**Product brief: wheeled social robot for cognitive assessment**

**Who needs it and why**
- Our research group tests how well older people understand spoken sentences, and will build the robot for its own experiments.
- It parks before a seated person, shows pictures on a touch screen, talks, listens, gestures and hands over small objects.
- Experiments change, so our technicians must be able to open and repair it with hand tools.

**Use targets**
- Picture at least 180 mm wide, centred 750 to 950 mm above the floor.
- It can nod, turn to the speaker, bow and lift its arms. Reach from shoulder to fingertip: at least 350 mm.
- Each hand holds a 40 mm object of 0.5 kg and can keep it level as the arm moves.
- At least 0.9 m/s forwards and sideways, without turning its face away.
- 24 V supply, 130 W on average, three hours on a charge.

**Size and place**
- Within 600 mm square, 1,050 to 1,350 mm tall, at most 35 kg.
- Level indoor floors and ramps of 1:12.

**Safety**
- A stop button halts it within 0.4 m. Arms and held objects must not drop, and the computer stays on. Nothing restarts without a reset.
- Staff can roll it away even when it is switched off.
- Moving gaps stay under 5 mm or over 25 mm (ISO 13854, finger).
- It doesn't tip on a 10 degree tilt in any pose.
- No cable hangs outside.

**Making and cost**
- 20 robots a year.
- A premium research instrument: sound joints matter more than price.
- The maker is a small robot workshop. It can pay for one shaping tool in the whole product, and two fitters assemble everything.

**Design reasoning**

**What the brief asks of the joints**

Three cases set the sizes: a 35 kg robot on a 1:12 ramp (35 × 9.81 / 12 = 28.6 N), an arm held level with 0.5 kg in the hand, and a full bow with both arms level and loaded.

**Decisions**

1. **Four omni wheels, two on each diagonal.** Two driven wheels with castors must turn the base, and the screen with it, to go sideways. Three omni wheels needn't, but at the same 255 mm radius their tipping edge lies 255 × cos 60 = 128 mm from the centre; with four it lies at 180 mm. The price is that four unsprung wheels need a level floor.
   - A 125 mm wheel at 110 rpm runs at 0.72 m/s, which gives 0.72 / cos 45 = 1.02 m/s forwards or sideways.
   - If two wheels carry everything, each bears 172 N. The wheel's outer row of rollers stands 40 mm outside the outer of two 6000 bearings, whose centres are 16 mm apart, so that bearing sees up to 172 × 56 / 16 = 602 N. This is under a third of its static rating. A jaw coupling keeps the load off the gearbox.

2. **Heavy things low, on an open column.** The 4.4 kg battery lies on a tray 12 mm above the motors. In the torso, 200 mm above the waist axis, it would add 3 N m in a 20 degree bow. Four 30 × 30 profiles carry the waist and leave the middle free for the harness.

3. **A waist with a hole through it.** A servo on the yaw axis would block the cables, so it stands 56 mm behind and drives through 84 and 28 teeth. The turntable runs in one crossed roller ring, 60 × 76 × 8, and the gear's cable bush leaves 30 mm clear. A geared servo between two 9 mm cheeks does the bowing. Its output bearing locates the chest; the bearing opposite floats by 0.5 mm, so the two don't fight.

4. **Six axes in each arm.** With four, an arm reaches and gestures but can't keep an object level; forearm twist and wrist pitch add that. Small bus servos give 0.82 N m, far below what shoulder and elbow need. Those joints, and the arm twist, get strain wave modules with brakes and hollow shafts. The shafts' 11 and 9 mm bores pass the leads with their plugs on (8.6 and 7.5 mm across the corners), so no cable shows.

5. **A grip that holds without current.** A micro servo gives 0.18 N m, and the 40 mm object asks about 0.5. A worm with 18-tooth wheels gives 0.18 × 18 × 0.3 = 0.97 N m. Its lead angle, atan(0.8 / 9.6) = 4.8 degrees, is low enough to lock. One worm drives two fingers and the thumb.

6. **Torque, axis by axis.** Loads that include the robot's own limbs are estimates.

| Axis | Needs, N m | Gives, N m |
|---|---|---|
| Wheel, on the ramp at 35 kg, two wheels pulling along a diagonal | 0.9 | 3 |
| Waist yaw, bowed on the ramp | 17.1 / 12 = 1.4 | 2.2 |
| Waist pitch, full bow | 17.1 | 14.6 continuous, 31 peak |
| Neck tilt | 0.6 | 0.82 |
| Shoulder pitch and roll | 4.2, of which payload 4.9 N × 0.38 m = 1.9 | 5 |
| Arm twist, elbow | 1.6 | 2.4 |
| Forearm twist, wrist | 0.5 | 0.82 |
| Grip | 0.5 | 0.97 |

   Neck pan needs less than the tilt and has the same 0.82 N m servo. In the neck and forearm twists, a crossed roller ring takes the tilting load off the servo's shaft.

7. **A stop that cuts drives, not thought.** The stop button drops two relays in series. Wheels, waist, neck and arms lose power and the brakes close, while the computer stays on. A separate button resets. Another button feeds only the wheels' brakes, ahead of all relays, so staff can roll the robot away when it is off.

8. **One moulding tool, spent on the base.** The base shell divides into four equal panels and four removable noses. The panels are the largest covers needed four times per robot, 80 a year, and without the lobes' ends they leave a straight two-part mould. Some fifty other plastic shapes are needed mostly 20 to 40 times a year; a tool for each is out of the question, so they are sintered in PA12.

9. **Round covers where joints move.** The waist ball has a radius of 95.5 mm in a collar of 99.5, a gap of 4 mm at most. The neck ball runs 4.7 mm inside its ring.

**How the pieces are made**
- Base panels: ABS, moulded, 3 mm thick, with all pins along the pull.
- Other covers, and the palms, knuckles and thumbs: sintered PA12. Covers are 2 to 2.5 mm thick in most places, in halves drawn together from behind so that few screws show in front. Bores that carry pins are reamed.
- Base, deck, waist and chest plates: 6061-T6, laser cut, with threads drilled in jigs. Both bearing seats of the waist plate are bored in one set-up, which fixes the gears' centres.
- Saddles, housings, cheeks and forearm forks: milled 6061-T6, because they hold bearings, modules or servos true.
- Brackets: 5052-H32, laser cut and bent, with clinch nuts where the sheet is too thin for a thread.
- Wheel shafts, waist gears and worms: turned C45, the gears hobbed. Worm wheels: hobbed phosphor bronze.

**Bought**
- Eight joint modules, nine bus servos, the waist pitch servo and four braked 60 W gearmotors.
- Omni wheels, couplings, bearings, a 24 V 20 Ah pack, converters, mini PC, lidar, depth camera, 9.6 inch touch monitor and audio parts.

**Cables**
- The harness climbs between the columns and through the turntable. A comb below the waist and one above take its pull, with a bow of slack between them.
- Each chain of modules has a 10 A fuse, and each chain of small servos 3 A, to suit its plugs.

**Assembly**
1. Press the bearings on the wheel shafts, slide them into their blocks, and bolt wheels and motors to the base plate.
2. Add boards, battery tray, battery and posts, then the deck with columns, computer and lidar. Close base and belt now: the belt's ring can't pass the shoulders later.
3. Build the waist on its plate and bolt it to the columns.
4. Add chest plates with shoulder modules, then the neck. The closed cover rings of shoulders and neck go on now, before arms and head.
5. Build hands, forearms and arms on the bench. Draw each lead through its hollow shaft before the next module goes in.
6. Test every joint, then cover arms, waist, skirt and chest. Fit the head's frame with camera and speakers, and close the head last.

**Service**
- The skirt's back comes off to reach the power board's fuses and the battery's plug. The hub board's fuses lie under the chest's covers.
- A lobe's nose comes off to reach its wheel.
- An arm unplugs at its twist module and a coupler, a forearm at its servo.
- To renew the battery, take off the skirt, both side panels with the noses beside them, and the strap, whose screws lie at both ends, and slide it out.

**Check against the brief**

The changes required below before release aren't in the model yet: it still has the shorter neck, the old upper arm covers and the old ends of elbow bend and shoulder roll, and it lacks the ramp sensor and the forearm twist and wrist brakes.
- Picture: met, 208 mm wide, centred 848 mm up.
- Nod, turn, bow, lift the arms: met on range, with 25 degrees of nod, 45 of waist turn each way, 20 of bow and 180 of shoulder pitch.
- Reach: met, 294 + 118 = 412 mm.
- 0.5 kg a hand: met by estimate on the arms' continuous ratings, without the weight of wrist brakes; grip friction to be tested.
- Keeping it level: to be tested. Wrist pitch covers 45 degrees each way.
- Speed: met by calculation on the level, 1.02 m/s both ways. Missed down ramps, where the control must hold it to 0.5 m/s for the sake of the stop; the research group has still to be asked whether that will do.
- Supply: met, 24 V. The 130 W is an estimate, to be tested.
- Three hours: 480 Wh × 0.9 / 130 W = 3.3 h, to be tested with the power.
- Size: met, within 530 mm square and 1,200 mm tall. Once the shoulder roll ends at a spread of about 12 degrees, to clear the screen, the hanging arms will span about 585 mm, still within 600.
- Mass: estimated at 30 kg, to be weighed.
- Ramp: met by calculation. The brakes hold 0.05 × 30 / 0.0625 × 4 × cos 45 = 68 N straight ahead and 48 N along a diagonal, against 28.6 N. Crossing the ramp's edge askew, where an unsprung wheel can lift, is to be tested.
- Stop in 0.4 m: 1.02² × 30 / (2 × 68) = 0.23 m on the level. Down the ramp the slope takes 24.5 N off the brakes' 68, which gives 0.36 m. The brakes' delay comes on top, so the drive board must get an inertial sensor that tells the control of a ramp, and the robot must go down at no more than 0.5 m/s. From there it stops in 0.5² × 30 / (2 × 43.5) = 0.09 m, or 0.16 m along a diagonal, where the brakes hold 48 N. That leaves at least 0.24 m for the delay; to be tested. Where the robot runs onto a ramp at full speed, only 0.04 m is left, about 0.04 s, so the control must also slow it before the ramp begins; to be tested as well.
- Nothing drops in a stop: missed at the wrist. Forearm twist and wrist have no brakes, so the hand can droop, though the grip holds. The head can also nod down, and the waist's turn has no brake: it needs one too, unless its servo proves to hold the 1.4 N m of a bow on the ramp without current. Before release the forearm twist and wrist of each arm must get power-off brakes; whether they find room there, and whether their weight stays within the shoulder's spare 0.8 N m, must still be checked.
- Computer stays on, reset, rolling away: planned in the circuit, to be tested.
- Finger gaps: met around the waist ball; missed at the neck, whose sleeve closes an opening of about 11 mm above the neck ring as the head nods, under the chin, which comes within about 8 mm of that ring in a full nod, and at the elbow, whose crook closes to 11 mm at its root. Before release the neck must grow, and the upper arm's cover must end higher and the elbow's bend sooner, until these gaps stay over 25 mm. What the longer neck costs in tipping has to be worked out. Missed beside the body too: an arm hanging straight down comes within 160 − 43 − 109 = 8 mm of the waist's collar and its opened thumb strikes the skirt, while an arm raised forwards at its 8 degree spread passes the screen at about 19 mm. The shoulder roll must end further out. Other gaps are to be tested.
- Tipping: estimated at 17 degrees in the worst pose, to be tested. Braking at about 85 N, with the gearboxes' friction, equals a 16 degree tilt, so the control must keep the waist upright and the upper arms down whenever the robot drives; a stop from full speed in that pose is to be tested.
- No cable outside: met.
- Hand tools: met, except that bonded or pressed pieces are changed as units.
- 20 a year, one shaping tool: met. Two fitters' hours: to be tested.
- Cost: not costed.
- Holding a full bow: open. The waist servo passes through a full, loaded bow above its continuous rating, and must stand there on its brake, whose hold against 17.1 N m is to be tested. If it slips, the waist needs a stronger servo or brake.

design.py (build123d, millimetres) builds the pieces and their assembly, and ends with product, the parts list, where each made piece names the folder of its shop programs. Its other words: bodies: what moves as one, the first standing still; joins: how the copies of a body hold; joints: a tree, each at 0 in the pose drawn; couples: gears, screws, belts and cables; rolls: how it runs on the floor; cables: drawn only; order: each copy with the way it comes from, and how far; show: about six seconds of the product at work; along: threaded on before the wire is fixed; yearly: how many are made in a year; spec: the ratings, loads, sizes and flows of such a product; drives: what moves each axis; tools: tool points with their payload. Part 1 of 5:

FILE: design.py
"""Wheeled social robot for cognitive assessment: four omni wheels, two-axis waist and neck, two six-axis arms with three-fingered hands."""

import functools
import math
from collections import defaultdict, namedtuple

from build123d import *


RIGHT, LEFT, BACK, FRONT, UP, DOWN = (1, 0, 0), (-1, 0, 0), (0, 1, 0), (0, -1, 0), (0, 0, 1), (0, 0, -1)
PITCH = {2: 0.4, 2.5: 0.45, 3: 0.5, 4: 0.7, 5: 0.8, 6: 1, 8: 1.25, 16: 1, 22: 1}
CLEAR = {2: 2.2, 2.5: 2.8, 3: 3.4, 4: 4.5, 5: 5.5, 6: 6.6, 8: 9}
CLINCH = {3: 4.2, 4: 5.4}  # holes for self-clinching nuts, where a sheet is thinner than its screw
LEAD_IN = 0.4
TIGHT, SLIP, SEAT = 0.01, 0.03, 0.01  # on the diameter: a k5 journal, a slip fit in a hub, a bearing's N7 seat in aluminium
SNUG, NIP = 0.01, 0.2  # the slip fit of a bearing's ring that floats or is clamped by its faces, and by how much a clamped one stands out of its seat or past its journal
PRESS, BOND = 0.03, 0.03  # a dowel's reamed hole is so much smaller, and a bonded bearing's so much larger
FAR = 400  # longer than any cut

# ---- Covers: sintered PA12, the base panels moulded ABS
WALL, ARM_WALL, BASE_WALL, SEAM = 2.5, 2, 3, 0.4
Tapper = namedtuple("Tapper", "d long head pilot clear floor boss")  # thread-forming screw, and the boss that takes it
FINE, STOUT, HEAVY = Tapper(2.2, 9.5, 4.2, 1.7, 2.6, 3, 7.6), Tapper(2.9, 13, 5.5, 2.3, 3.3, 4, 9.6), Tapper(4.2, 19, 8, 3.3, 4.6, 10, 13)

LOBES = (45, 135, 225, 315)
BASE_ANGLES = (0, 12, 22, 30, 37, 45)  # from the middle of a valley to the tip of a lobe
BASE_ROWS = [  # height, then the radius at each of those angles
    (26, 213, 226, 259, 296, 309, 308), (60, 225, 237, 269, 302, 311, 308), (100, 231, 242, 271, 302, 311, 308), (146, 228, 238, 261, 287, 302, 305),
    (186, 219, 226, 240, 257, 269, 273), (230, 205, 208, 215, 222, 227, 229), (270, 191, 192, 194, 197, 199, 199), (304, 180, 180, 180, 180, 180, 180)]
BASE_LOW, BASE_TOP = BASE_ROWS[0][0], BASE_ROWS[-1][0]
NOSE_R = 258  # where a lobe's nose parts from the panels; the shell is in panels, which leave a straight mould
NOSE_SCREW_R, NOSE_SCREW_Z = 268, 172
NOSE_FEET = [(283, -56), (283, 56)]
TRIM_LOW, TRIM_FLOOR = 16, 3
PANEL_FOOT_R, PANEL_TAB_R, PANEL_ANGLE, PANEL_TAB_T, PANEL_STRIP = 190, 150, 22.5, 4, 16
PANEL_PIN, PIN_PLAY_PRINTED = 2.5, 0.3  # moulded pins inside a panel place its brackets while the glue sets
PIN_SLOT = 1  # of two pins far apart, one stands in a round hole, the other in a slot that is so much longer along the line between them
FOOT_PINS, TAB_PINS, TONGUE_PINS = [(221, s * 50, 41) for s in (-1, 1)], [(176, s * 50, 278) for s in (-1, 1)], [(183, 170, 202), (172, 160, 216)]  # their tips
LIGHT_Z, LIGHT_R, LIGHT_D, LIGHT_BORE, LIGHT_T, LIGHT_WELL = 88, 309, 118, 101, 5, 12
RING_BOARD_D, RING_BOARD_BORE, RING_SCREW_R, BOARD_T = 113, 64, 40, 1.6

# ---- Belt and skirt
BELT_TOP, BELT_LOW_R, BELT_TOP_R, BELT_WALL_R, BELT_RIM = 346, 180, 166, 159, 4
BELT_CLEAR = 4.8  # ISO 273 coarse, for the M4 screws in the legs of the wide printed frame
BELT_LIGHTS, BELT_LIGHT_ARC, DIFFUSER_T = (36, 144, 216, 324), 50, 2  # degrees from the front
LIDAR_WINDOW, LIDAR_Y = 56, -145  # the window leaves the lidar about 95 degrees ahead
SKIRT_ROWS = [  # height, half width, front, back, fullness
    (BELT_TOP, 165, -165, 165, 2), (365, 159, -158, 159, 2), (444, 139, -137, 140, 2), (534, 122, -118, 124, 2), (608, 110, -104, 114, 2), (665, 103, -96, 107, 2)]
SKIRT_KEEL = 1.5
SKIRT_POSTS = [(s * x, z) for s in (-1, 1) for x, z in ((143, 385), (112, 535))]
PANEL_Y, PANEL_Z, PANEL_PITCH, FAN_Y, FAN_Z, FAN_HOLES = 136, 505, 36, 132, 405, 50  # service panel and fan

# ---- Waist ball, collar and chest
WAIST_Z, BALL_R, BALL_BULGE, COLLAR_TILT, COLLAR_TOP, COLLAR_LOW = 648, 95.5, 1.5, 12, 16, -14
BALL_LOW, BALL_TILT = -26, 4  # the ball's lower edge stays inside the collar at every bow and turn, so no fingertip gets under it
COLLAR_PIN, COLLAR_PINS = (3, 4), (102, (-135, -45))  # two pins on each half of the skirt place its collar
BALL_POSTS, TIE_Z, TIE_X, TIE_T, TIE_H = [(-82, 652), (82, 652)], 700, 34, 12, 14
CHEST_ROWS = [
    (712, 66, -57, 57, 2.1), (728, 77, -65, 64, 2.2), (745, 87, -70, 69, 2.3), (775, 99, -74, 74, 2.5), (820, 108, -77, 77, 2.8), (870, 112, -78, 78, 3),
    (915, 112, -77, 76, 3), (936, 111, -74, 73, 2.9), (950, 106, -68, 68, 2.7), (960, 87, -59, 62, 2.4), (968, 66, -48, 55, 2.1), (972, 50, -38, 44, 2)]
CHEST_POSTS = [(s * x, z) for s in (-1, 1) for x, z in ((83, 768), (78, 948))]
STOP_Y, STOP_Z, STOP_PAD = 79, 914, 44  # the stop button stands between the shoulders, in reach from every side
RELEASE_Z, RELEASE_PAD = 800, 32  # below it, a button lifts the wheels' brakes while it is held, so that a carer can roll the robot away
MIC_X, MIC_Z, MIC_Y, MIC_D = -65, 931, -56, 10
SCREEN_Z, SCREEN_Y, SCREEN_SIZE, PICTURE, MONITOR = 847, -110, (240, 149), (208, 130), (220, 140, 12)
BEZEL_T, BEZEL_POSTS = 3, (229, 120)
BEZEL_POST_D, BEZEL_PLAY, BEZEL_CLEAR = 5, 1, 3  # the tray leaves posts, screws and heads room for the unequal shrinkage of two wide prints
VESA, VESA_Z, VESA_Y, CHEST_PAD_Y, SCREEN_BRACKET_Y = 75, 835, -88, -79, -66  # VESA 75, M4

# ---- Neck and head
NECK_Z, NECK_R, NECK_LOW, NECK_BALL_R, NECK_RING_R, NECK_RING_Z, NECK_RING_TILT = 988, 59, 974, 56.5, (61, 66), 968, 5
NECK_WALL, NECK_LIP, NECK_LIP_R, NECK_BALL_Z = 1.8, 3, 61.2, (-38, 8)
HEAD_FLOOR_Z, HEAD_WEB_Y, HEAD_SIDE_X, HEAD_PART_Y = 1022, -52, 72, 8
HEAD_ROWS = [
    (998, 30, -62, 20, 2), (1004, 53, -76, 45, 2), (1012, 66, -83, 60, 2.1), (1026, 77, -90, 74, 2.2), (1040, 85, -94, 85, 2.2), (1060, 93, -96, 95, 2.2), (1080, 99, -95, 101, 2.2),
    (1100, 102, -94, 103, 2.2), (1123, 101, -91, 102, 2.2), (1144, 94, -86, 97, 2.2), (1171, 78, -70, 82, 2.2), (1185, 61, -54, 65, 2.1), (1195, 42, -35, 46, 2), (1200, 20, -14, 24, 2)]
FACE_OUTLINE = [(0, 1128), (45, 1128), (68, 1124), (80, 1110), (83, 1092), (80, 1061), (70, 1030), (58, 1005), (40, 985), (0, 975)]  # right half, from the brow to under the chin
CROWN_EDGE, CROWN_TILT = (0, -70, 1170), 10
EAR_Z, EAR_X, EAR_R = 1094, 110, 65
EYE_X, EYE_Y, EYE_Z, EYE_TURN, EYE_SIZE, EYE_R, EYE_H, IRIS_D, IRIS_SEAT = 40, -79, 1086, 17, (43, 50), 50, 9, 23, 2.5
NOSE_Z, MOUTH_Z = 1064, 1050
CAMERA_Z, CAMERA, CAMERA_HOLES = 1145, (90, 25, 25), 45
HEAD_POSTS = [(s * x, z) for s in (-1, 1) for x, z in ((76, 1052), (70, 1158))]
FACE_SCREWS, HELMET_SCREWS, CROWN_SCREWS = [(-24, 1042), (24, 1042), (0, 1112)], [(-57, 1139), (57, 1139)], [(-12, 1165), (12, 1165)]
YOKE_SCREWS, SLEEVE_SCREWS, SPEAKER_HOLES = (22, 14), [(-34, 0), (34, 0)], 42

# ---- Arms. Heights run up the arm from the shoulder's centre; +x is outward
SHOULDER_X, SHOULDER_Z, ARM_SPREAD = 160, 916, 8
CAP_R, CAP_Y, CAP_PART_Y, CAP_EDGE, SHOULDER_RING_R, SHOULDER_RING_X = 34, (-41, 44), 28.5, 18, 36, (105, 124)
ELBOW_Z, FOREARM_Z, FOREARM_Y, WRIST_Z = -175, -206, 14, -294
UPPER_ARM_ROWS = [
    (-149, 29, -24, 29, 2.1), (-144, 32, -24, 35, 2.2), (-136, 35, -24, 42, 2.4), (-125, 36, -24, 43, 2.5), (-100, 35, -26.5, 43, 2.6), (-70, 31, -29.5, 42.5, 2.6), (-40, 27, -30, 42, 2.8), (-14, 26, -30, 42, 2.8)]
UPPER_ARM_RIM_Z, RIM_LIP, UPPER_ARM_POSTS = -136, (1.4, 3.5), [(s * x, z) for s in (-1, 1) for x, z in ((20, -58), (29, -125))]
ELBOW_R, ELBOW_NECK, ELBOW_SLEEVE, ELBOW_SCREW_Z, ELBOW_BOSS, ELBOW_BEND = 27, (42, 32), 43, 26.5, 4, 120
FOREARM_ROWS = [
    (-256, 42, -27, 56, 2.7), (-250, 43, -28, 57, 2.7), (-230, 41, -26, 57, 2.8), (-202, 37, -22, 55, 3), (-188, 35, -21, 42, 3.4), (-175, 34, -20, 25, 4), (-164, 33, -16, 16, 4), (-158, 32, -9, 9, 4)]
# At full bend the crook stays open by 14, and by 11 at its root, so a finger isn't crushed. With the arm twisted past 20 degrees, the controller ends the bend at 100 for the same gap
# The scoop, seen along the upper arm at full bend: its start from the elbow, half width, front
SCOOP = (15, 50, -39.5, 58, 2.1)
FOREARM_VENTS = (-240, -249)
FORK_LEG, FORK_BASE, FORK_Y, FORK_ROOT, FORK_WELL, FORK_POCKET = 5, 6, (3, 34), 3, 5, 26
FOREARM_POSTS = [(s * x, z) for s in (-1, 1) for x, z in ((28, -222), (31, -243))]
CUFF_ROWS = [(-308, 41, -25, 53, 3.2), (-305, 42, -27, 55, 3.2), (-295, 43, -28, 56, 3.2), (-263, 43, -28, 56, 2.8), (-258, 41, -26, 54, 2.7)]
CUFF_POSTS = [(10, -267), (25, -267)]
GUARD_ROWS = [(-308.5, 41, 25, 5), (-335, 43, 24, 4.5), (-365, 46, 19, 3.5), (-385, 48.5, 12, 3), (-393, 49.5, 5, 2.5)]  # height, x, half width, thickness
GUARD_SCREWS, GUARD_TAB = (-270, -283), (30, 4)
WORM_X, KNUCKLE_Z, KNUCKLE_R, FINGER_D, FINGER_LONG, FINGER_Y, FINGER_SPLAY, THUMB_ANGLE = 13.5, -48, 8, 17, 52, 12, (2, 12), 30  # from the wrist's centre
KNUCKLE_DROP, THUMB_DROP, BRIDGE, PEG_D, PEG_LONG, KNUCKLE_PIN = 18, 13.5, (14, 4.5), 8, 4.5, (4, 40)
PEG_PLAY, PIN_PLAY, HAND_PLAY, FINGER_COLLAR, SLEEVE_T = 0.4, 0.1, 0.5, 2, 1
# One worm turns a wheel on the fingers and one on the thumb. At a lead angle of 4.8 degrees it holds them with the servo off
GRIP_MODULE, GRIP_TEETH, WORM_D, WORM_LONG, WORM_Y, GRIP_BACKLASH = 0.8, 18, 9.6, 8, 7.5, 0.08
WORM_HEAD, WORM_NECK, WORM_DOGS, WORM_BUSH = (17.5, 2.4), 7.4, 3.9, (4, 5.5, 4, 9.5, 0.75)  # the bush: bore, outside, long, and its flange
WORM_WHEEL_PCD, WORM_WHEEL_THREAD = 8.4, 6
GRIP_CLEAR = 2.4  # ISO 273 medium, for the grip servo's M2 screws in the printed palm and knuckle block
FINGER_X, THUMB_X = (WORM_X + s * (WORM_D + GRIP_MODULE * GRIP_TEETH) / 2 for s in (1, -1))

# ---- Shoulders, arm twists and elbows: strain wave joint modules with a hollow shaft
Drive = namedtuple("Drive", "name d long flange pcd screw pilot bore rows rated peak")  # rows: between the two rings of threads round its case
SHOULDER_DRIVE, ARM_DRIVE = Drive("Shoulder", 50, 60, 30, 22, 3, 14, 11, 16, 5, 11), Drive("Arm", 38, 50, 24, 18, 2.5, 11, 9, 9, 2.4, 4.8)  # the bores pass the plugs
FLANGE_PROUD, PILOT_H, DRIVE_THREAD, REAR_PCD, DRIVE_SOCKET = 3, 1.5, 6, 42, (5, 7, 5, 12)  # a socket: off the middle, wide, deep, long
Saddle = namedtuple("Saddle", "reach wide floor channel flat")  # reach: from its foot to the module's axis
SHOULDER_SADDLE, ARM_SADDLE = Saddle(43, 26, 11.5, 22, 28), Saddle(30, 18, 4, 18, 21.5)
SADDLE_STEM, SADDLE_WRAP, SADDLE_PLAY, SADDLE_FILLET, COVER_THREAD = 30, 6, 0.05, 5.5, 4.8
TWIST_Z = ELBOW_Z + ARM_SADDLE.reach  # the flange of the arm's twist
ARM_PLATE_Y, ARM_PLATE_WIDE, ARM_PLATE_SCREWS = SHOULDER_DRIVE.long / 2, 29, [(s * 9.5, z) for s in (-1, 1) for z in (-31, -100)]
ARM_RIB, ARM_WINDOW = 6, (-68, 46, 10)  # the leads' window: middle, long, wide
COUPLER, COUPLER_SCREWS, COUPLER_SOCKET_X = (26, 18, 7), [(s * 9.5, -44) for s in (-1, 1)], 6  # the bus lead's break below the shoulder

# ---- Forearms, hands, neck and waist yaw: ROBOTIS Dynamixel X cases. Screws go at most 3 into their cases, and one diameter into their horns
Servo = namedtuple("Servo", "wide long deep head horn horn_h pcd horn_m case_m face_x face_y side_y side_gap")
SMALL = Servo(28.5, 46.5, 34, 11.25, 20.5, 2, 16, 2, 2.5, 11, (-8, 32), (4, 28), 12)  # XM430
MICRO = Servo(20, 34, 23, 9.5, 16, 3, 12, 2, 2, 8, (-7.5, 22.5), (), 0)  # XC330
SERVO_THREAD, HORN_SUNK, END_HOLES, BACK_SOCKET, MICRO_SOCKET = 5, 2, 16, 19, 13
BUSH_D, NECK_BUSH = 13, (-28, 22)  # rubber bushes where a lead passes through sheet
Bearing = namedtuple("Bearing", "bore outside wide inner")  # inner: the outside of the inner ring
B684, B688, B6000, B6805 = Bearing(4, 9, 4, 5.6), Bearing(8, 16, 5, 10.6), Bearing(10, 26, 8, 15.1), Bearing(25, 37, 7, 28.8)
TWIST_RING, WAIST_RING = Bearing(20, 31, 5, 24), Bearing(60, 76, 8, 64.5)  # crossed rollers: one ring takes push, pull and tilt
HOUSING_R, HOUSING_SKIRT, HOUSING_FLOOR, HOUSING_TAIL, HOUSING_SEAT, HOUSING_WELL, HUB_TOP, HUB_BORE = 21.5, 2, 2, 3, 5, 5, 14, 8
TWIST_RING_TOP = HOUSING_SEAT + TWIST_RING.wide
HOUSING_H, TWIST_RETAINER_T, TWIST_RETAINER_PCD, TWIST_THREAD = TWIST_RING_TOP - NIP, 1.5, 37, 6
SHOULDER_STEP = 3  # by how much the bore behind a bearing is smaller
DOG_R, DOG_D, DOG_LUG = 25.5, 7, 30  # a twist's stop: the head of an M4 screw runs between two lugs, each so many degrees wide
PAN_RANGE, FOREARM_RANGE = (-60, 60), (-90, 120)
THIN, THICK, PLATE_T = 2, 3, 5  # sheet
CRADLE_REACH, WRIST_FORK, HORN_FLOOR, WRIST_PIN = 41, 66, 8, (4, 8, 6, 1)  # the pin: across, long, and its head

# ---- Chassis
WHEEL_D, WHEEL_WIDE, WHEEL_R, ROLLER_D, ROLLERS = 125, 40, 255, 19, 8
AXLE_Z, PLATE_Z, PLATE_R, PLATE_ARM = WHEEL_D / 2, 28, 200, (232, 90)
FLOOR_Z = PLATE_Z + PLATE_T
MOTOR_R, MOTOR_D, MOTOR_PCD, MOTOR_PILOT, MOTOR_FEET = 163, 42, 35, 25, [(146, -29), (146, 29)]
COUPLING_R, COUPLING, COUPLING_HUB, BLOCK_R, BLOCK_LONG, BLOCK_WIDE, BLOCK_FEET = 173, (20, 30), 10, 205, 26, 50, 36
SHAFT_R = COUPLING_R + COUPLING[1] - COUPLING_HUB  # each shaft ends with its hub, clear of the spider
BEARING_STACK, CAP_SCREWS, CAP_THREAD = 24, [(-18, 0), (18, 0)], 7
BLOCK_SEAT = BEARING_STACK - NIP
SHAFT_COLLAR, KEY = (14, 6), (3, 20)  # DIN 6885 A 3 x 3 x 20
JOURNAL_D, RELIEF = B6000.bore + 0.004, (9.6, 1.5)  # ground to 10 k5, with a groove at the collar for the wheel's corner
POST_D, POSTS = 14, [(i * x, j * y) for i in (-1, 1) for j in (-1, 1) for x, y in ((55, 100), (139, 73))]  # the battery passes between them
SPACER_D, SPACER_H, TRAY_FEET, STRAP_X = 10, 61, (200, 90), 104
STUD = (4, 12)
BATTERY, BATTERY_PAD, PAD_GAP = (180, 130, 105), (170, 40, 6), 4  # the strap squeezes the pad by a third
TRAY_Z = FLOOR_Z + SPACER_H
DECK_Z, DECK_R = 265, 165
DECK_TOP = DECK_Z + PLATE_T
COLUMN, COLUMNS = 30, (150, 80)
COMPUTER, COMPUTER_HOLES, LIDAR_HOLES = (117, 112, 54), 95, 40
CHEST_CONVERTER, CHEST_CONVERTER_Z, BASE_CONVERTER, CONVERTER_X, LIGHT_BOARD, LIGHT_BOARD_X = (58, 56, 22), 835, (58, 40, 22), 170, (44, 64), -168
DRIVE_BOARD, DRIVE_BOARD_Y, HUB_BOARD, AUDIO_UNIT, HUB_Y, HUB_Z, BOARD_EDGE, STANDOFF_H = (120, 62), -149, (72, 84), (56, 64), 8, 828, 4, 8
POWER_BOARD, POWER_Z, RAIL, RAIL_Y = (130, 120), 418, (180, 18), (COLUMNS[1] + COLUMN) / 2  # on the rear columns, behind the skirt's back

# ---- Waist and chest frame
WAIST_PLATE_Z, WAIST_PLATE_T, WAIST_PLATE_Y, RETAINER, RETAINER_T, RETAINER_PCD = 564, 10, (-56, 92), (71, 99), 4, 87
WAIST_PLATE_TOP = WAIST_PLATE_Z + WAIST_PLATE_T
WAIST_RING_Z = WAIST_PLATE_TOP + NIP - WAIST_RING.wide
TABLE_Z, TABLE_D, SPINDLE_BORE, SPINDLE_PCD, HARNESS_D = 585, 124, 38, 49, 33
YAW_TEETH, PINION_TEETH, GEAR_Z, GEAR_WIDE = 84, 28, 551, 8  # module 1
PINION_Y, SKIRT_SCREW_X, COMB_X, COMB_Y = (YAW_TEETH + PINION_TEETH) / 2, 13, 28, 53
YAW_SPACERS = [(s * COMB_X, y) for s in (-1, 1) for y in (COMB_Y, 83)]
PITCH_SERVO, PITCH_FLANGE, PITCH_CASE_PCD, PITCH_PCD, STUB_PCD = (70, 81), 44, 62, 32, 15
CHEEK_X, CHEEK_T, CHEEK_FEET, CHEEK_WELL, STOP_R, STOP_PIN, BOW = 50, 9, 40, (6.5, 3.5), 27, 6, (-10, 20)
IDLER_FLOAT = 0.5  # the pitch servo's output bearing locates the chest; the 6805 opposite floats in an H7 seat that is so much deeper
YAW_RANGE, YAW_STOP_R, OVERRUN = 45, 59, 3  # the stops of waist, neck and forearms lie OVERRUN degrees past their ranges
COMB_T, COMB_REACH, COMB_PITCH, COMB_LEADS = 4, 34, 7.5, (5, 4, 4, 4, 7, 4, 4, 1.6)
CHEST_X, CHEST_TOP, CHEST_HALF, NECK_LUG = 52, 942, 40, 4
NECK_DECK_Z = NECK_Z - CRADLE_REACH - HUB_TOP - SMALL.deep
NECK_DECK_SCREWS, SCREEN_BRACKET_SCREWS = [(-30, 886), (30, 886)], [(-33, 800), (-33, 868)]
SHOULDER_FACE_X = CHEST_X + PLATE_T + SHOULDER_DRIVE.long


# ======================================================================== shared features
def around(radius, count, start=0.0):
    return [(radius * math.cos(a), radius * math.sin(a)) for a in (math.radians(start + 360 * k / count) for k in range(count))]


def corners(wide, high, x=0.0, y=0.0):
    return [(x + i * wide / 2, y + j * high / 2) for i in (-1, 1) for j in (-1, 1)]


def turned_by(spots, angle):
    c, s = math.cos(math.radians(angle)), math.sin(math.radians(angle))
    return [(x * c - y * s, x * s + y * c) for x, y in spots]


def peg(start, way, d, long):
    return Solid.make_cylinder(d / 2, long, Plane(start, z_dir=way))


def brick(x0, x1, y0, y1, z0, z1):
    return Solid.make_box(x1 - x0, y1 - y0, z1 - z0, Plane((x0, y0, z0)))


def cut(*tools):
    add(list(tools), mode=Mode.SUBTRACT)


def holes(spots, d, plane=Plane.XY, depth=None):
    """Round holes at spots on a plane: through all, or so deep under it."""
    cut(*(peg(plane.from_local_coords((x, y, 0 if depth else FAR)), -plane.z_dir, d, depth or 2 * FAR) for x, y in spots))


def hole_and_slot(first, second, way, pin, deep):
    """The seats of two locating pins in a printed piece."""
    d = pin + PIN_PLAY_PRINTED
    with BuildSketch(Plane(second, Vector(second) - Vector(first), way)) as slot:
        SlotOverall(d + PIN_SLOT, d)
    extrude(slot.sketch, deep, way, mode=Mode.SUBTRACT)
    cut(peg(first, way, d, deep))


def tapped_holes(threads):
    cut(*(peg(t["from"], Vector(t["to"]) - Vector(t["from"]), t["d"], (Vector(t["to"]) - Vector(t["from"])).length) for t in threads))


def threads(d, spots, way, depth, male=False):
    return [{"male": male, "d": d, "pitch": PITCH[d], "from": list(p), "to": list(Vector(p) + Vector(way) * depth)} for p in spots]


def half_section(profile):
    """A turned piece's (radius, height) profile, ready to revolve about z."""
    with BuildSketch(Plane.XZ) as section:
        Polygon(*profile, align=None)
    return section.sketch


def stepped(bore, *steps):
    """The (radius, height) profile of a turned piece from its steps (diameter, from, to), with a lead-in at both ends."""
    line = [spot for d, low, high in steps for spot in ((d / 2, low), (d / 2, high))]
    (r0, z0), (r1, z1) = line[0], line[-1]
    return [(bore / 2, z0), (r0 - LEAD_IN, z0), (r0, z0 + LEAD_IN), *line[1:-1], (r1, z1 - LEAD_IN), (r1 - LEAD_IN, z1), (bore / 2, z1)]


def bend_radius(thickness):
    return thickness if thickness < THICK else thickness + 1


def bent_section(thickness, *line):
    """A sheet's edge view in x and z, along its middle line."""
    with BuildSketch(Plane.XZ) as section:
        with BuildLine():
            FilletPolyline(*line, radius=bend_radius(thickness) + thickness / 2)
        trace(line_width=thickness)
    return section.sketch


def channel(thickness, inside, high):
    """A U that stands on z = 0."""
    x = (inside + thickness) / 2
    return bent_section(thickness, (-x, high), (-x, thickness / 2), (x, thickness / 2), (x, high))


def gear_outline(teeth, backlash, turn=0.0, module=1):
    """Involute teeth of 20 degrees; the first lies at the angle turn."""
    pitch, tip, root = (module * (teeth / 2 + k) for k in (0, 1, -1.25))
    base, involute = pitch * math.cos(math.radians(20)), lambda a: math.tan(a) - a
    half = lambda r: (math.pi / 2 - backlash / module) / teeth + involute(math.radians(20)) - involute(math.acos(min(base / r, 1)))
    spot = lambda r, a: (r * math.cos(a), r * math.sin(a), 0)
    radii = [root + (tip - root) * k / 4 for k in range(5)]
    edges = []
    for a in (math.radians(turn) + 2 * math.pi * k / teeth for k in range(teeth)):
        edges += [Edge.make_spline([spot(r, a - half(r)) for r in radii]), Edge.make_three_point_arc(spot(tip, a - half(tip)), spot(tip, a), spot(tip, a + half(tip))),
                  Edge.make_spline([spot(r, a + half(r)) for r in radii[::-1]]),
                  Edge.make_three_point_arc(spot(root, a + half(root)), spot(root, a + math.pi / teeth), spot(root, a + 2 * math.pi / teeth - half(root)))]
    return Face(Wire(edges))


def even(rows, count):
    """Rows at even steps, on curves that pass through the given ones and never overshoot them."""
    steps = [math.hypot(b[0] - a[0], max(abs(v - u) for u, v in zip(a[1:], b[1:]))) for a, b in zip(rows, rows[1:])]
    rates = [[(v - u) / h for u, v in zip(a, b)] for a, b, h in zip(rows, rows[1:], steps)]
    slopes = [rates[0], *([2 * p * q / (p + q) if p * q > 0 else 0 for p, q in zip(a, b)] for a, b in zip(rates, rates[1:])), rates[-1]]
    out = []
    for i in range(count):
        s, k = i * sum(steps) / (count - 1), 0
        while k < len(steps) - 1 and s > steps[k]:
            s, k = s - steps[k], k + 1
        t, h = s / steps[k], steps[k]
        out.append([(1 + 2 * t) * (1 - t) ** 2 * a + t * (1 - t) ** 2 * h * p + t * t * (3 - 2 * t) * b + t * t * (t - 1) * h * q for a, b, p, q in zip(rows[k], rows[k + 1], slopes[k], slopes[k + 1])])
    return out


def slope_at(rows, k, column):
    a, b = rows[max(k - 1, 0)], rows[min(k + 1, len(rows) - 1)]
    return (b[column] - a[column]) / (b[0] - a[0])


def ring_through(points):
    return Wire([Edge.make_spline(points, periodic=True, parameters=list(range(len(points) + 1)))])


def oval(z, half, front, back, full, keel=0.0):
    """One level section of a cover; keel draws its front out to a faint crease."""
    points = []
    for c, s in around(1, 24, -90 if keel else 90):
        r = (abs(c) ** full + abs(s) ** full) ** (-1 / full)
        points.append(Vector(half * r * c, (front + back) / 2 + (back - front) / 2 * r * s, z))
    if not keel:
        return ring_through(points)
    points[0] -= Vector(0, keel, 0)
    return Wire([Edge.make_spline(points + points[:1], parameters=list(range(25)))])


def skin(rows, wall=0.0, low=-1.0, top=-1.0, count=16, keel=0.0):
    """A smooth body through rows. With wall, the room inside it, which ends low and top short of its ends (past them, if negative)."""
    rows = even(rows, count)
    if wall:
        rows = [[r[0], *(r[i] + way * wall * math.hypot(1, slope_at(rows, k, i)) for i, way in ((1, -1), (2, 1), (3, -1))), r[4]] for k, r in enumerate(rows)]
        first, last = rows[0][0] + low, rows[-1][0] - top
        rows = [rows[0], *(r for r in rows[1:-1] if first + 0.5 < r[0] < last - 0.5), rows[-1]]
        rows[0][0], rows[-1][0] = first, last
    return Solid.make_loft([oval(*r, keel) for r in rows])


def posts(spots, part_y, screw, rib=False):
    """Bosses for the screws that draw two half covers together from behind; a rib ties a short one to the side wall."""
    reach = screw.long if rib else FAR
    return [peg((x, part_y - reach, z), BACK, screw.boss, reach + FAR) for x, z in spots] + [
        brick(*sorted((x, math.copysign(FAR, x))), part_y - reach + 1, part_y + reach, z - 1.25, z + 1.25) for x, z in spots if rib]


def sunk_holes(spots, y, clear, head, floor, play=0.6):
    """Screw holes along y whose heads lie in a well, floor behind y."""
    return [tool for x, z in spots for tool in (peg((x, y - 0.1, z), BACK, clear, floor + 1), peg((x, y + floor, z), BACK, head + play, FAR))]


def front_half(part_y, spots, screw):
    split(bisect_by=Plane((0, part_y, 0), z_dir=FRONT))
    cut(*(peg((x, part_y, z), FRONT, screw.pilot, screw.long - screw.floor + 1.5) for x, z in spots))


def rear_half(part_y, spots, screw):
    """Only the bosses reach across the seam."""
    split(bisect_by=Plane((0, part_y + SEAM, 0), z_dir=BACK))
    add([peg((x, part_y, z), BACK, screw.boss - 1, 1) for x, z in spots])
    cut(*sunk_holes(spots, part_y, screw.clear, screw.head, screw.floor))


def mirrored(left):
    with BuildPart() as right:
        add(left)
        mirror(about=Plane.YZ, mode=Mode.REPLACE)
    return right.part


def facing(y):
    """A sketch plane seen from the front, with x to the right and z up; it extrudes toward the front."""
    return Plane.XZ.offset(-y)


# ======================================================================== base covers
def lobed(z, radii, turn):
    quarter = [*zip(BASE_ANGLES, radii), *((90 - a, r) for a, r in zip(BASE_ANGLES[-2:0:-1], radii[-2:0:-1]))]
    return ring_through([(*around(r, 1, 180 + 90 * k + a + turn)[0], z) for k in range(4) for a, r in quarter])


def lobed_inside(radii, wall, rises=(0,) * 6):
    angles, both = (-BASE_ANGLES[1], *BASE_ANGLES, 90 - BASE_ANGLES[-2]), (radii[1], *radii, radii[-2])
    return [r - wall * math.hypot(1, rises[i], (both[i + 2] - both[i]) / (r * math.radians(angles[i + 2] - angles[i]))) for i, r in enumerate(radii)]


@functools.cache
def base_body(wall=0, turn=0):
    rows = even(BASE_ROWS, 16)
    past = [-bool(wall), *[0] * 14, bool(wall)]
    return Solid.make_loft([lobed(r[0] + past[k], lobed_inside(r[1:], wall, [slope_at(rows, k, i) for i in range(1, 7)]), turn) for k, r in enumerate(rows)])


PANEL_TIP = NOSE_R / math.sqrt(2)


def panel_pins():
    """They lie along the mould's pull."""
    return [peg(tip, RIGHT, PANEL_PIN, 30) for tip in FOOT_PINS + TAB_PINS + TONGUE_PINS]


def pin_holes(tips):
    return [peg((x - 2, y, z), RIGHT, PANEL_PIN + PIN_PLAY_PRINTED, 30) for x, y, z in tips]


def make_base_panel():
    """The valley between two lobes, facing +x."""
    with BuildPart() as room:
        add(base_body(BASE_WALL))
        cut(*panel_pins())
    with BuildPart() as panel:
        add(base_body())
        with BuildSketch():
            Polygon((0, 0), (PANEL_TIP, -PANEL_TIP), (2 * PANEL_TIP, 0), (PANEL_TIP, PANEL_TIP), align=None)
        extrude(amount=FAR, mode=Mode.INTERSECT)
        cut(room.part)
    return panel.part


def panel_bracket(radius, z, high, wide, hole, deep, pins):
    """Two arms on a strip that is bonded inside a panel."""
    with BuildPart() as room:
        add(base_body(2 * BASE_WALL))
        with BuildSketch(Plane.XY.offset(z)):
            with PolarLocations(radius + 50, 2, -PANEL_ANGLE, 4 * PANEL_ANGLE):
                SlotCenterToCenter(100, wide)
        extrude(amount=high, mode=Mode.SUBTRACT)
    with BuildPart() as bracket:
        with BuildSketch(Plane.XY.offset(z)):
            Polygon((0, 0), *turned_by([(FAR, 0)], -PANEL_ANGLE - 4), *turned_by([(FAR, 0)], PANEL_ANGLE + 4), align=None)
        extrude(amount=PANEL_STRIP)
        add(base_body(BASE_WALL), mode=Mode.INTERSECT)
        cut(room.part)
        cut(*(peg((*around(radius, 1, a)[0], z), UP, hole, deep) for a in (-PANEL_ANGLE, PANEL_ANGLE)))
        hole_and_slot(*((x - 2, y, level) for x, y, level in pins), RIGHT, PANEL_PIN, 30)
    return bracket.part


def make_panel_foot():
    return panel_bracket(PANEL_FOOT_R, FLOOR_Z, 12, HEAVY.boss, HEAVY.pilot, 10.5, FOOT_PINS)


def make_panel_tab():
    return panel_bracket(PANEL_TAB_R, DECK_TOP, PANEL_TAB_T, 16, CLEAR[4], PANEL_TAB_T, TAB_PINS)


def make_nose_tongue():
    """It is bonded under a panel's edge and takes the screw of the nose, whose lobe faces +x."""
    with BuildPart() as tongue:
        with BuildSketch(Plane.XY.offset(NOSE_SCREW_Z)):
            with Locations((NOSE_SCREW_R - 13, 0)):
                SlotCenterToCenter(26, 10)
        extrude(amount=-13)
        add(brick(NOSE_R - 28, NOSE_R - 2, -18, -0.5, NOSE_SCREW_Z - 13, NOSE_SCREW_Z + 60))
        add(base_body(BASE_WALL, 45), mode=Mode.INTERSECT)
        holes([(NOSE_SCREW_R, 0)], STOUT.pilot, Plane.XY.offset(NOSE_SCREW_Z), 11)
        cut(*(Rot(0, 0, -45) * pin for pin in pin_holes(TONGUE_PINS)))
    return tongue.part


def make_lobe_nose():
    """The end of a lobe, facing +x, with the well of the light ring. It comes off to reach the wheel."""
    floor = LIGHT_R - LIGHT_WELL
    with BuildPart() as room:
        add(base_body(BASE_WALL, 45))
        cut(peg((floor - WALL, 0, LIGHT_Z), RIGHT, LIGHT_D + 2, 40), peg((NOSE_SCREW_R, 0, NOSE_SCREW_Z), UP, STOUT.boss, 60),
            *(peg((x, y, BASE_LOW - 5), UP, STOUT.boss, 18) for x, y in NOSE_FEET), *(brick(x, FAR, y - 3, y + 3, BASE_LOW - 5, BASE_LOW + 12) for x, y in NOSE_FEET))
    with BuildPart() as nose:
        add(base_body(0, 45))
        split(bisect_by=Plane.YZ.offset(NOSE_R + SEAM))
        with BuildPart(Plane.YZ.offset(LIGHT_R - 14)):
            with Locations((0, LIGHT_Z)):
                Cone(LIGHT_D / 2 + 2.6, LIGHT_D / 2 + 1.6, 13.5, align=(Align.CENTER, Align.CENTER, Align.MIN))
        cut(room.part)
        cut(peg((LIGHT_R - LIGHT_T, 0, LIGHT_Z), RIGHT, LIGHT_D + 0.4, 20), peg((floor, 0, LIGHT_Z), RIGHT, RING_BOARD_D + 1, 20), peg((floor - 5, 0, LIGHT_Z), RIGHT, RING_BOARD_BORE, 20),
            *(peg((floor - 5, y, LIGHT_Z + z), RIGHT, FINE.clear, 10) for y, z in around(RING_SCREW_R, 3, 90)),
            peg((NOSE_SCREW_R, 0, NOSE_SCREW_Z), UP, STOUT.clear, 60), peg((NOSE_SCREW_R, 0, NOSE_SCREW_Z + STOUT.floor), UP, STOUT.head + 0.6, 60),
            *(peg((x, y, BASE_LOW), UP, STOUT.pilot, 11.5) for x, y in NOSE_FEET))
    return nose.part


def make_base_trim():
    """A quarter of the dark lower edge, with its lobe toward +x; its floor closes the gap round the base plate."""
    feet = [around(PANEL_FOOT_R, 1, s * (45 - PANEL_ANGLE))[0] for s in (-1, 1)]
    edge = [r + 1 for r in BASE_ROWS[0][1:]]
    with BuildPart() as trim:
        extrude(Face(lobed(TRIM_LOW, edge, 45)), BASE_LOW - TRIM_LOW, UP)
        extrude(Face(lobed(TRIM_LOW, lobed_inside(edge, 4), 45)), BASE_LOW - TRIM_FLOOR - TRIM_LOW, UP, mode=Mode.SUBTRACT)
        with BuildSketch():
            Polygon((0, 0), (FAR, -FAR), (FAR, FAR), align=None)
            Circle(PANEL_FOOT_R - 10, mode=Mode.SUBTRACT)
            with Locations((WHEEL_R - 36, 0)):
                RectangleRounded(116, 112, 8, mode=Mode.SUBTRACT)
        extrude(amount=FAR, mode=Mode.INTERSECT)
        add([peg((x, y, BASE_LOW), UP, HEAVY.boss, PLATE_Z - BASE_LOW) for x, y in feet])
        holes(feet, HEAVY.clear)
        holes(NOSE_FEET, STOUT.clear)
    return trim.part


def make_light_ring():
    with BuildPart() as ring:
        with BuildSketch():
            Circle(LIGHT_D / 2)
            Circle(LIGHT_BORE / 2, mode=Mode.SUBTRACT)
        extrude(amount=LIGHT_T)
    return ring.part


def make_wheel_cap():
    """It stands on the ring board, which its three screws clamp."""
    rim, high = LIGHT_BORE / 2 - 0.3, LIGHT_WELL - BOARD_T
    with BuildPart() as cap:
        with BuildSketch(Plane.XZ):
            with BuildLine():
                Polyline((0, high + 2), (0, high - 1), (rim - 2, high - 2.5), (rim - 2, high - LIGHT_T), (rim, high - LIGHT_T), (rim, high))
                TangentArc((0, high + 2), (rim, high), tangent=(1, 0))
            make_face()
        revolve(axis=Axis.Z)
        add([peg((x, y, 0), UP, FINE.boss - 1, high - 0.5) for x, y in around(RING_SCREW_R, 3, 90)])
        cut(*(peg((x, y, 0), UP, FINE.pilot, 7) for x, y in around(RING_SCREW_R, 3, 90)))
    return cap.part


# ======================================================================== belt and skirt
def belt_radius(z):
    return BELT_LOW_R + (BELT_TOP_R - BELT_LOW_R) * (z - BASE_TOP) / (BELT_TOP - BASE_TOP)


def belt_arc(profile, arc, middle=0):
    """A (radius, height) profile swept over an arc whose middle lies so many degrees from the front."""
    with BuildPart() as swept:
        revolve(half_section(profile), Axis.Z, arc)
    return Rot(0, 0, middle - 90 - arc / 2) * swept.part


def make_belt_frame():
    low, top, back = BASE_TOP + BELT_RIM, BELT_TOP - BELT_RIM, BELT_WALL_R - WALL
    legs = around(PANEL_TAB_R, 8, PANEL_ANGLE)
    window = [(belt_radius(low) - DIFFUSER_T, low), (190, low), (190, top), (belt_radius(top) - DIFFUSER_T, top)]
    room = [(BELT_WALL_R, low + 2), (belt_radius(low + 2) - DIFFUSER_T - 1.5, low + 2), (belt_radius(top - 2) - DIFFUSER_T - 1.5, top - 2), (BELT_WALL_R, top - 2)]
    opening = [(BELT_WALL_R + 1, low + 2), (190, low + 2), (190, top - 2), (BELT_WALL_R + 1, top - 2)]
    with BuildPart() as frame:
        revolve(half_section([(PANEL_TAB_R - 7, BASE_TOP), (BELT_LOW_R, BASE_TOP), (BELT_TOP_R, BELT_TOP), (BELT_WALL_R + 1.5, BELT_TOP), (BELT_WALL_R, BELT_TOP + 3),
                              (back, BELT_TOP + 3), (back, BASE_TOP + 3), (PANEL_TAB_R - 7, BASE_TOP + 3)]), Axis.Z)
        revolve(half_section(room), Axis.Z, mode=Mode.SUBTRACT)
        cut(*(belt_arc(window, BELT_LIGHT_ARC, a) for a in BELT_LIGHTS))
        cut(*(belt_arc(opening, BELT_LIGHT_ARC - 2, a) for a in BELT_LIGHTS))
        add([peg((x, y, DECK_TOP + PANEL_TAB_T), UP, 13, BASE_TOP + 1 - DECK_TOP - PANEL_TAB_T) for x, y in legs])
        holes(legs, 8, Plane.XY.offset(BASE_TOP + 4), BASE_TOP + 1 - DECK_TOP - PANEL_TAB_T)
        holes(legs, BELT_CLEAR)
        with BuildSketch(facing(-130)):
            with Locations((0, (BASE_TOP + BELT_TOP) / 2 + 1)):
                RectangleRounded(LIDAR_WINDOW, top - low - 2, 5)
        extrude(amount=60, mode=Mode.SUBTRACT)
        cut(brick(-27, 27, LIDAR_Y - 27, -130, BASE_TOP - 1, top))  # the lidar's body
        cut(*(Rot(0, 0, a - 90) * peg((back - 2, 0, low + 8), RIGHT, 6, 8) for a in BELT_LIGHTS))  # leads of the strips
    return frame.part


def make_belt_diffuser():
    low, top = BASE_TOP + BELT_RIM + 0.2, BELT_TOP - BELT_RIM - 0.2
    with BuildPart() as diffuser:
        add(belt_arc([(belt_radius(low) - DIFFUSER_T, low), (belt_radius(low), low), (belt_radius(top), top), (belt_radius(top) - DIFFUSER_T, top)], BELT_LIGHT_ARC - 0.2))
    return diffuser.part


COLLAR = Pos(0, 0, WAIST_Z) * Rot(COLLAR_TILT, 0, 0)
COLLAR_SEATS = [(*around(COLLAR_PINS[0], 1, angle)[0], COLLAR_LOW) for angle in COLLAR_PINS[1]]
SKIRT_SCREWS = [(s * SKIRT_SCREW_X, WAIST_PLATE_Z + WAIST_PLATE_T / 2) for s in (-1, 1)]


@functools.cache
def skirt_shell():
    pins = lambda way, d, long: [COLLAR * Rot(0, 0, turn) * peg(spot, way, d, long) for turn in (0, 180) for spot in COLLAR_SEATS]
    with BuildPart() as room:
        add(skin(SKIRT_ROWS, WALL, count=10, keel=SKIRT_KEEL))
        add(brick(-53.5, 53.5, 100, PANEL_Y - WALL, PANEL_Z - 21.5, PANEL_Z + 21.5))
        cut(*posts(SKIRT_POSTS, 0, STOUT, rib=True), *(peg((x, WAIST_PLATE_Y[1], z), BACK, 12, 60) for x, z in SKIRT_SCREWS),
            *(peg((x, FAN_Y, z), BACK, 8, 60) for x, z in corners(FAN_HOLES, FAN_HOLES, 0, FAN_Z)),
            *(brick(x - 1.5, x + 1.5, -FAR, WAIST_PLATE_Y[0], WAIST_PLATE_Z - 6, WAIST_PLATE_TOP) for x in (-30, 30)), *(Pos(0, 0, 1) * boss for boss in pins(DOWN, 9, 7)))
    with BuildPart() as shell:
        add(skin(SKIRT_ROWS, count=10, keel=SKIRT_KEEL))
        with BuildSketch(facing(PANEL_Y)):
            with Locations((0, PANEL_Z)):
                RectangleRounded(112, 48, 4)
        extrude(amount=40)
        with BuildSketch(Plane.YZ):  # the brow over the lidar
            Polygon((-150, BELT_TOP + 0.3), (-175, BELT_TOP + 0.3), (-175, BELT_TOP + 4), (-150, BELT_TOP + 17), align=None)
        extrude(amount=40, both=True)
        split(bisect_by=Plane(COLLAR).offset(COLLAR_LOW), keep=Keep.BOTTOM)
        cut(room.part)
        add(pins(UP, *COLLAR_PIN))
    return shell.part


def make_skirt_front():
    with BuildPart() as skirt:
        add(skirt_shell())
        front_half(0, SKIRT_POSTS, STOUT)
    return skirt.part


def make_skirt_rear():
    """It carries the main switch, the reset button and the charge socket (16 holes) and the fan, and comes off to reach the fuses and the pack's plug."""
    with BuildPart() as skirt:
        add(skirt_shell())
        rear_half(0, SKIRT_POSTS, STOUT)
        cut(*sunk_holes(SKIRT_SCREWS, WAIST_PLATE_Y[1], CLEAR[4], 7.4, 4), *(peg((x, 110, PANEL_Z), BACK, 16.3, 40) for x in (-PANEL_PITCH, 0, PANEL_PITCH)),
            *(peg((x, FAN_Y, z), BACK, STOUT.pilot, 9.5) for x, z in corners(FAN_HOLES, FAN_HOLES, 0, FAN_Z)))
        with BuildSketch(facing(200)):
            with Locations((0, FAN_Z)), GridLocations(0, 7, 1, 7):
                SlotOverall(38, 3.5)
        extrude(amount=200 - FAN_Y, mode=Mode.SUBTRACT)
    return skirt.part

def make_waist_collar():
    """Half of the ring in which the waist ball turns, about its own tilted axis."""
    inside = BALL_R + BALL_BULGE + 2.5
    with BuildPart() as collar:
        with BuildSketch(Plane.XZ) as section:
            Polygon((90, COLLAR_LOW), (109, COLLAR_LOW), (105, COLLAR_TOP), (90, COLLAR_TOP), align=None)
            fillet(section.vertices().group_by(Axis.Y)[-1].sort_by(Axis.X)[-1], 3)
            Circle(inside, mode=Mode.SUBTRACT)
        revolve(axis=Axis.Z, revolution_arc=-180)
        hole_and_slot(*COLLAR_SEATS, UP, COLLAR_PIN[0], COLLAR_PIN[1] + 0.5)
    return collar.part


# ======================================================================== waist ball, chest and screen
TIE_SCREWS = [(s * TIE_X, TIE_Z - WAIST_Z) for s in (-1, 1)]
BALL_SCREWS = [(x, z - WAIST_Z) for x, z in BALL_POSTS]


@functools.cache
def ball_shell():
    """About the waist's centre. An oval shield stands a little proud at the front."""
    with BuildPart() as shield:
        Sphere(BALL_R + BALL_BULGE, rotation=(0, 0, 90))
        with BuildSketch(facing(-10)):
            with Locations((0, 9)):
                Ellipse(86, 52)
        extrude(amount=100, mode=Mode.INTERSECT)
    with BuildPart() as room:
        Sphere(BALL_R - WALL, rotation=(0, 0, 90))
        cut(*posts(BALL_SCREWS, 0, STOUT, rib=True), *(peg((x, s * TIE_T / 2, z), (0, s, 0), HEAVY.boss, FAR) for x, z in TIE_SCREWS for s in (-1, 1)))
    with BuildPart() as shell:
        Sphere(BALL_R, rotation=(0, 0, 90))
        add(shield.part)
        cut(room.part)
        split(bisect_by=Plane(Rot(BALL_TILT, 0, 0)).offset(BALL_LOW))
        with BuildSketch(Plane.XY.offset(60)):
            Ellipse(65, 52)
        extrude(amount=60, mode=Mode.SUBTRACT)
    return shell.part


def make_waist_ball_front():
    with BuildPart() as ball:
        add(ball_shell())
        front_half(0, BALL_SCREWS, STOUT)
        cut(*(peg((x, -TIE_T / 2, z), FRONT, HEAVY.pilot, 11) for x, z in TIE_SCREWS))
    return ball.part


def make_waist_ball_rear():
    with BuildPart() as ball:
        add(ball_shell())
        rear_half(0, BALL_SCREWS, STOUT)
        cut(*sunk_holes(TIE_SCREWS, TIE_T / 2, HEAVY.clear, HEAVY.head, 4))
    return ball.part


VESA_SCREWS = corners(VESA, VESA, 0, VESA_Z)


@functools.cache
def chest_shell():
    pads = ((STOP_Z, STOP_PAD), (RELEASE_Z, RELEASE_PAD))
    with BuildPart() as room:
        add([skin(CHEST_ROWS, WALL, count=24), *(peg((0, STOP_Y - WALL, z), FRONT, d - 8, 15) for z, d in pads)])
        cut(*posts(CHEST_POSTS, 0, STOUT), *(peg((x, SCREEN_BRACKET_Y, z), FRONT, 12, 40) for x, z in VESA_SCREWS), peg((MIC_X, MIC_Y, MIC_Z), FRONT, MIC_D + 4, 40))
    with BuildPart() as shell:
        add([skin(CHEST_ROWS, count=24), *(peg((0, STOP_Y, z), FRONT, d, 15) for z, d in pads)])
        with BuildSketch(facing(CHEST_PAD_Y)):
            with Locations((0, VESA_Z)):
                RectangleRounded(VESA + 20, VESA + 20, 10)
        extrude(amount=-15)
        cut(room.part)
        with Locations((0, 0, WAIST_Z)):
            Sphere(BALL_R + SEAM, rotation=(0, 0, 90), mode=Mode.SUBTRACT)
        cut(peg((0, 0, CHEST_TOP), UP, 2 * NECK_RING_R[1] + 1, 60), *(peg((s * 97, 0, SHOULDER_Z), (s, 0, 0), 2 * SHOULDER_RING_R + 1, 40) for s in (-1, 1)))
    return shell.part


def make_chest_front():
    with BuildPart() as chest:
        add(chest_shell())
        front_half(0, CHEST_POSTS, STOUT)
        cut(*(peg((x, SCREEN_BRACKET_Y, z), FRONT, CLEAR[4], 40) for x, z in VESA_SCREWS), peg((0, SCREEN_BRACKET_Y, VESA_Z), FRONT, 36, 40),
            peg((MIC_X, MIC_Y, MIC_Z), FRONT, MIC_D, 7), peg((MIC_X, MIC_Y, MIC_Z), FRONT, 2.5, 40))
    return chest.part


def make_chest_rear():
    with BuildPart() as chest:
        add(chest_shell())
        rear_half(0, CHEST_POSTS, STOUT)
        holes([(0, STOP_Z)], 22.3, facing(0))
        holes([(0, RELEASE_Z)], 16.3, facing(0))
        with BuildSketch(facing(100)):  # vents
            with Locations((0, 870)), GridLocations(0, 8, 1, 5):
                SlotOverall(70, 3)
        extrude(amount=40, mode=Mode.SUBTRACT)
    return chest.part


def make_screen_tray():
    """The back of the screen housing, about the screen's centre."""
    front, shoulder = SCREEN_Y + BEZEL_T, SCREEN_Y + BEZEL_T + MONITOR[2]
    with BuildPart() as tray:
        with BuildSketch(facing(front)):
            RectangleRounded(*SCREEN_SIZE, 5)
        extrude(amount=-MONITOR[2] - 3)
        with BuildSketch(facing(shoulder + 3)):
            RectangleRounded(*SCREEN_SIZE, 5)
        with BuildSketch(facing(CHEST_PAD_Y)):
            RectangleRounded(190, 136, 16)
        loft()
        with BuildSketch(facing(shoulder + 0.5)):
            RectangleRounded(MONITOR[0] + 1, MONITOR[1] + 1, 1)
        extrude(amount=20, mode=Mode.SUBTRACT)
        with BuildSketch(facing(CHEST_PAD_Y - WALL)):
            RectangleRounded(186, 130, 14)
            with Locations(*corners(VESA, VESA, 0, VESA_Z - SCREEN_Z)):
                Circle(7, mode=Mode.SUBTRACT)
        extrude(amount=20, mode=Mode.SUBTRACT)
        cut(brick(-60, 60, front, VESA_Y, -62, 40))
        holes(corners(VESA, VESA, 0, VESA_Z - SCREEN_Z), CLEAR[4], facing(0))
        holes([(0, VESA_Z - SCREEN_Z)], 36, facing(0))
        cut(*(peg((x, front, z), BACK, BEZEL_POST_D + BEZEL_PLAY, 6) for x, z in corners(*BEZEL_POSTS)))
        cut(*sunk_holes(corners(*BEZEL_POSTS), front + 6, BEZEL_CLEAR, FINE.head, FINE.floor, BEZEL_PLAY))
    return tray.part


def make_screen_bezel():
    with BuildPart() as bezel:
        with BuildSketch(facing(SCREEN_Y)):
            RectangleRounded(*SCREEN_SIZE, 5)
            with Locations((0, 1)):
                RectangleRounded(*PICTURE, 1, mode=Mode.SUBTRACT)
        extrude(amount=-BEZEL_T)
        front = bezel.faces().sort_by(Axis.Y)[0]
        chamfer(front.inner_wires()[0].edges(), 0.8)
        fillet(bezel.faces().sort_by(Axis.Y)[0].outer_wire().edges(), 2)
        add([peg((x, SCREEN_Y + BEZEL_T, z), BACK, BEZEL_POST_D, 6) for x, z in corners(*BEZEL_POSTS)])
        cut(*(peg((x, SCREEN_Y + BEZEL_T + 6, z), FRONT, FINE.pilot, 7.5) for x, z in corners(*BEZEL_POSTS)))
    return bezel.part


# ======================================================================== neck and head covers
def make_neck_ring():
    """The bright collar; two lugs stand on the chest plates, and its lip follows the sweep of the sleeve's edge."""
    inside, outside = NECK_RING_R
    x = CHEST_X + PLATE_T / 2
    with BuildPart() as ring:
        with BuildSketch(Plane.XZ) as section:
            Polygon((inside, -50), (outside, -50), (outside, 0), (inside - 8, 0), (inside - 8, -NECK_LIP), (inside, -NECK_LIP), align=None)
            fillet(section.vertices().group_by(Axis.Y)[-1].sort_by(Axis.X)[-1], 4)
        revolve(axis=Axis.Z)
        top = Pos(0, 0, NECK_RING_Z) * Rot(NECK_RING_TILT, 0, 0) * ring.part
    with BuildPart() as collar:
        add(top)
        add(peg((0, 0, CHEST_TOP), UP, 2 * outside, 60), mode=Mode.INTERSECT)
        with Locations((0, 0, NECK_Z)):
            Sphere(NECK_LIP_R, rotation=(0, 0, 45), mode=Mode.SUBTRACT)
        holes([(-x, 0), (x, 0)], 5.3)
        add([brick(*sorted((s * (x - 4), s * (inside + 2))), -6, 6, CHEST_TOP, CHEST_TOP + NECK_LUG) for s in (-1, 1)])
        holes([(-x, 0), (x, 0)], CLEAR[2.5], Plane.XY.offset(CHEST_TOP))
    return collar.part


def side_screws(servo, row):
    """Across and along a servo whose body points down from its axis: one row of its side holes."""
    return [(s * servo.side_gap / 2, -servo.side_y[row]) for s in (-1, 1)]


def make_neck_ball():
    """The rear half of the ball that closes the neck, about the tilt axis; the front half is the same."""
    seat = SMALL.wide / 2 + THIN
    with BuildPart() as room:
        Sphere(NECK_BALL_R - ARM_WALL, rotation=(0, 0, -90))
        cut(*(peg((x, seat, z), BACK, 8, FAR) for x, z in side_screws(SMALL, 0)))
    with BuildPart() as ball:
        Sphere(NECK_BALL_R, rotation=(0, 0, -90))
        cut(room.part)
        add(brick(-FAR, FAR, SEAM / 2, FAR, *NECK_BALL_Z), mode=Mode.INTERSECT)
        cut(*sunk_holes(side_screws(SMALL, 0), seat, CLEAR[2.5], 4.7, THICK))
    return ball.part


def make_neck_sleeve():
    """The grey neck; it nods with the head. Without power its floor settles on the ball's rim, a degree past the range and before the chin touches."""
    with BuildPart() as sleeve:
        with BuildSketch(Plane.XZ) as section:
            Polygon((NECK_R - NECK_WALL, NECK_LOW), (NECK_R, NECK_LOW), (NECK_R, HEAD_FLOOR_Z), (0, HEAD_FLOOR_Z), (0, HEAD_FLOOR_Z - WALL), (NECK_R - NECK_WALL, HEAD_FLOOR_Z - WALL), align=None)
            fillet(section.vertices().group_by(Axis.Y)[0].sort_by(Axis.X)[-1], 1)
        revolve(axis=Axis.Z)
        add([peg((x, y, HEAD_FLOOR_Z), DOWN, FINE.boss, 10) for x, y in SLEEVE_SCREWS])
        with BuildSketch(Plane.XY.offset(HEAD_FLOOR_Z)):
            with Locations((0, 15)):
                RectangleRounded(48, 60, 4)
        extrude(amount=-5, mode=Mode.SUBTRACT)
        holes(SLEEVE_SCREWS, FINE.pilot, Plane.XY.offset(HEAD_FLOOR_Z))
    return sleeve.part


EYES = [Plane((s * EYE_X, EYE_Y, EYE_Z), x_dir=(math.cos(math.radians(EYE_TURN)), s * math.sin(math.radians(EYE_TURN)), 0),
              z_dir=(s * math.sin(math.radians(EYE_TURN)), -math.cos(math.radians(EYE_TURN)), 0)) for s in (-1, 1)]
CROWN = Plane(Pos(*CROWN_EDGE) * Rot(CROWN_TILT, 0, 0))


@functools.cache
def head_body(wall=0):
    with BuildPart() as body:
        add(skin(HEAD_ROWS, wall, low=-0.5, top=2.5, count=26))
        with Locations(*((s * (EAR_X - EAR_R), HEAD_PART_Y, EAR_Z) for s in (-1, 1))):
            ears = Sphere(EAR_R - wall, rotation=(0, 0, 90), mode=Mode.PRIVATE)
        add([ear & brick(*sorted((s * 80, s * FAR)), -FAR, FAR, 0, 2000) for s, ear in zip((-1, 1), ears.solids().sort_by(Axis.X))])
    return body.part


def face_prism(grown=0.0):
    """All that lies in front of the ears within the face's outline."""
    right = [(x + grown * bool(x), z + grown * (z > 1100)) for x, z in FACE_OUTLINE]
    with BuildPart() as prism:
        with BuildSketch(facing(-20 + grown)):
            with BuildLine():
                Line(right[0], right[1])
                Spline(*right[1:], tangents=((1, 0), (-1, 0)))
                mirror(about=Plane.YZ)
            make_face()
        extrude(amount=120)
    return prism.part


def web_bosses(spots):
    return [peg((x, HEAD_WEB_Y, z), FRONT, FINE.boss, 80) for x, z in spots]


def web_pilots(spots):
    return [peg((x, HEAD_WEB_Y, z), FRONT, FINE.pilot, 9) for x, z in spots]


def neck_hole():
    return peg((0, 0, NECK_LOW), UP, 2 * NECK_R + 1.2, HEAD_FLOOR_Z + 1 - NECK_LOW)


@functools.cache
def helmet_shell():
    with BuildPart() as room:
        add(head_body(WALL))
        cut(*posts(HEAD_POSTS, HEAD_PART_Y, STOUT, rib=True), *web_bosses(HELMET_SCREWS))
    with BuildPart() as shell:
        add(head_body())
        with BuildSketch(facing(-60)):  # the camera's surround
            with Locations((0, CAMERA_Z)):
                SlotOverall(CAMERA[0] + 8, CAMERA[1] + 7)
        extrude(amount=21)
        cut(room.part)
        split(bisect_by=CROWN, keep=Keep.BOTTOM)
        cut(neck_hole(), face_prism(SEAM))
        grille = [spot for radius, count in ((7, 6), (14, 10)) for spot in around(radius, count, 180 / count + 90)]
        cut(*(peg((s * 95, HEAD_PART_Y + y, EAR_Z + z), (s, 0, 0), 3, 20) for s in (-1, 1) for y, z in grille))
    return shell.part


def make_helmet_front():
    with BuildPart() as helmet:
        add(helmet_shell())
        front_half(HEAD_PART_Y, HEAD_POSTS, STOUT)
        with BuildSketch(facing(HEAD_WEB_Y)):
            with Locations((0, CAMERA_Z)):
                SlotOverall(CAMERA[0] + 1, CAMERA[1] + 1)
        extrude(amount=60, mode=Mode.SUBTRACT)
        cut(*web_pilots(HELMET_SCREWS))
    return helmet.part


def make_helmet_rear():
    with BuildPart() as helmet:
        add(helmet_shell())
        rear_half(HEAD_PART_Y, HEAD_POSTS, STOUT)
    return helmet.part
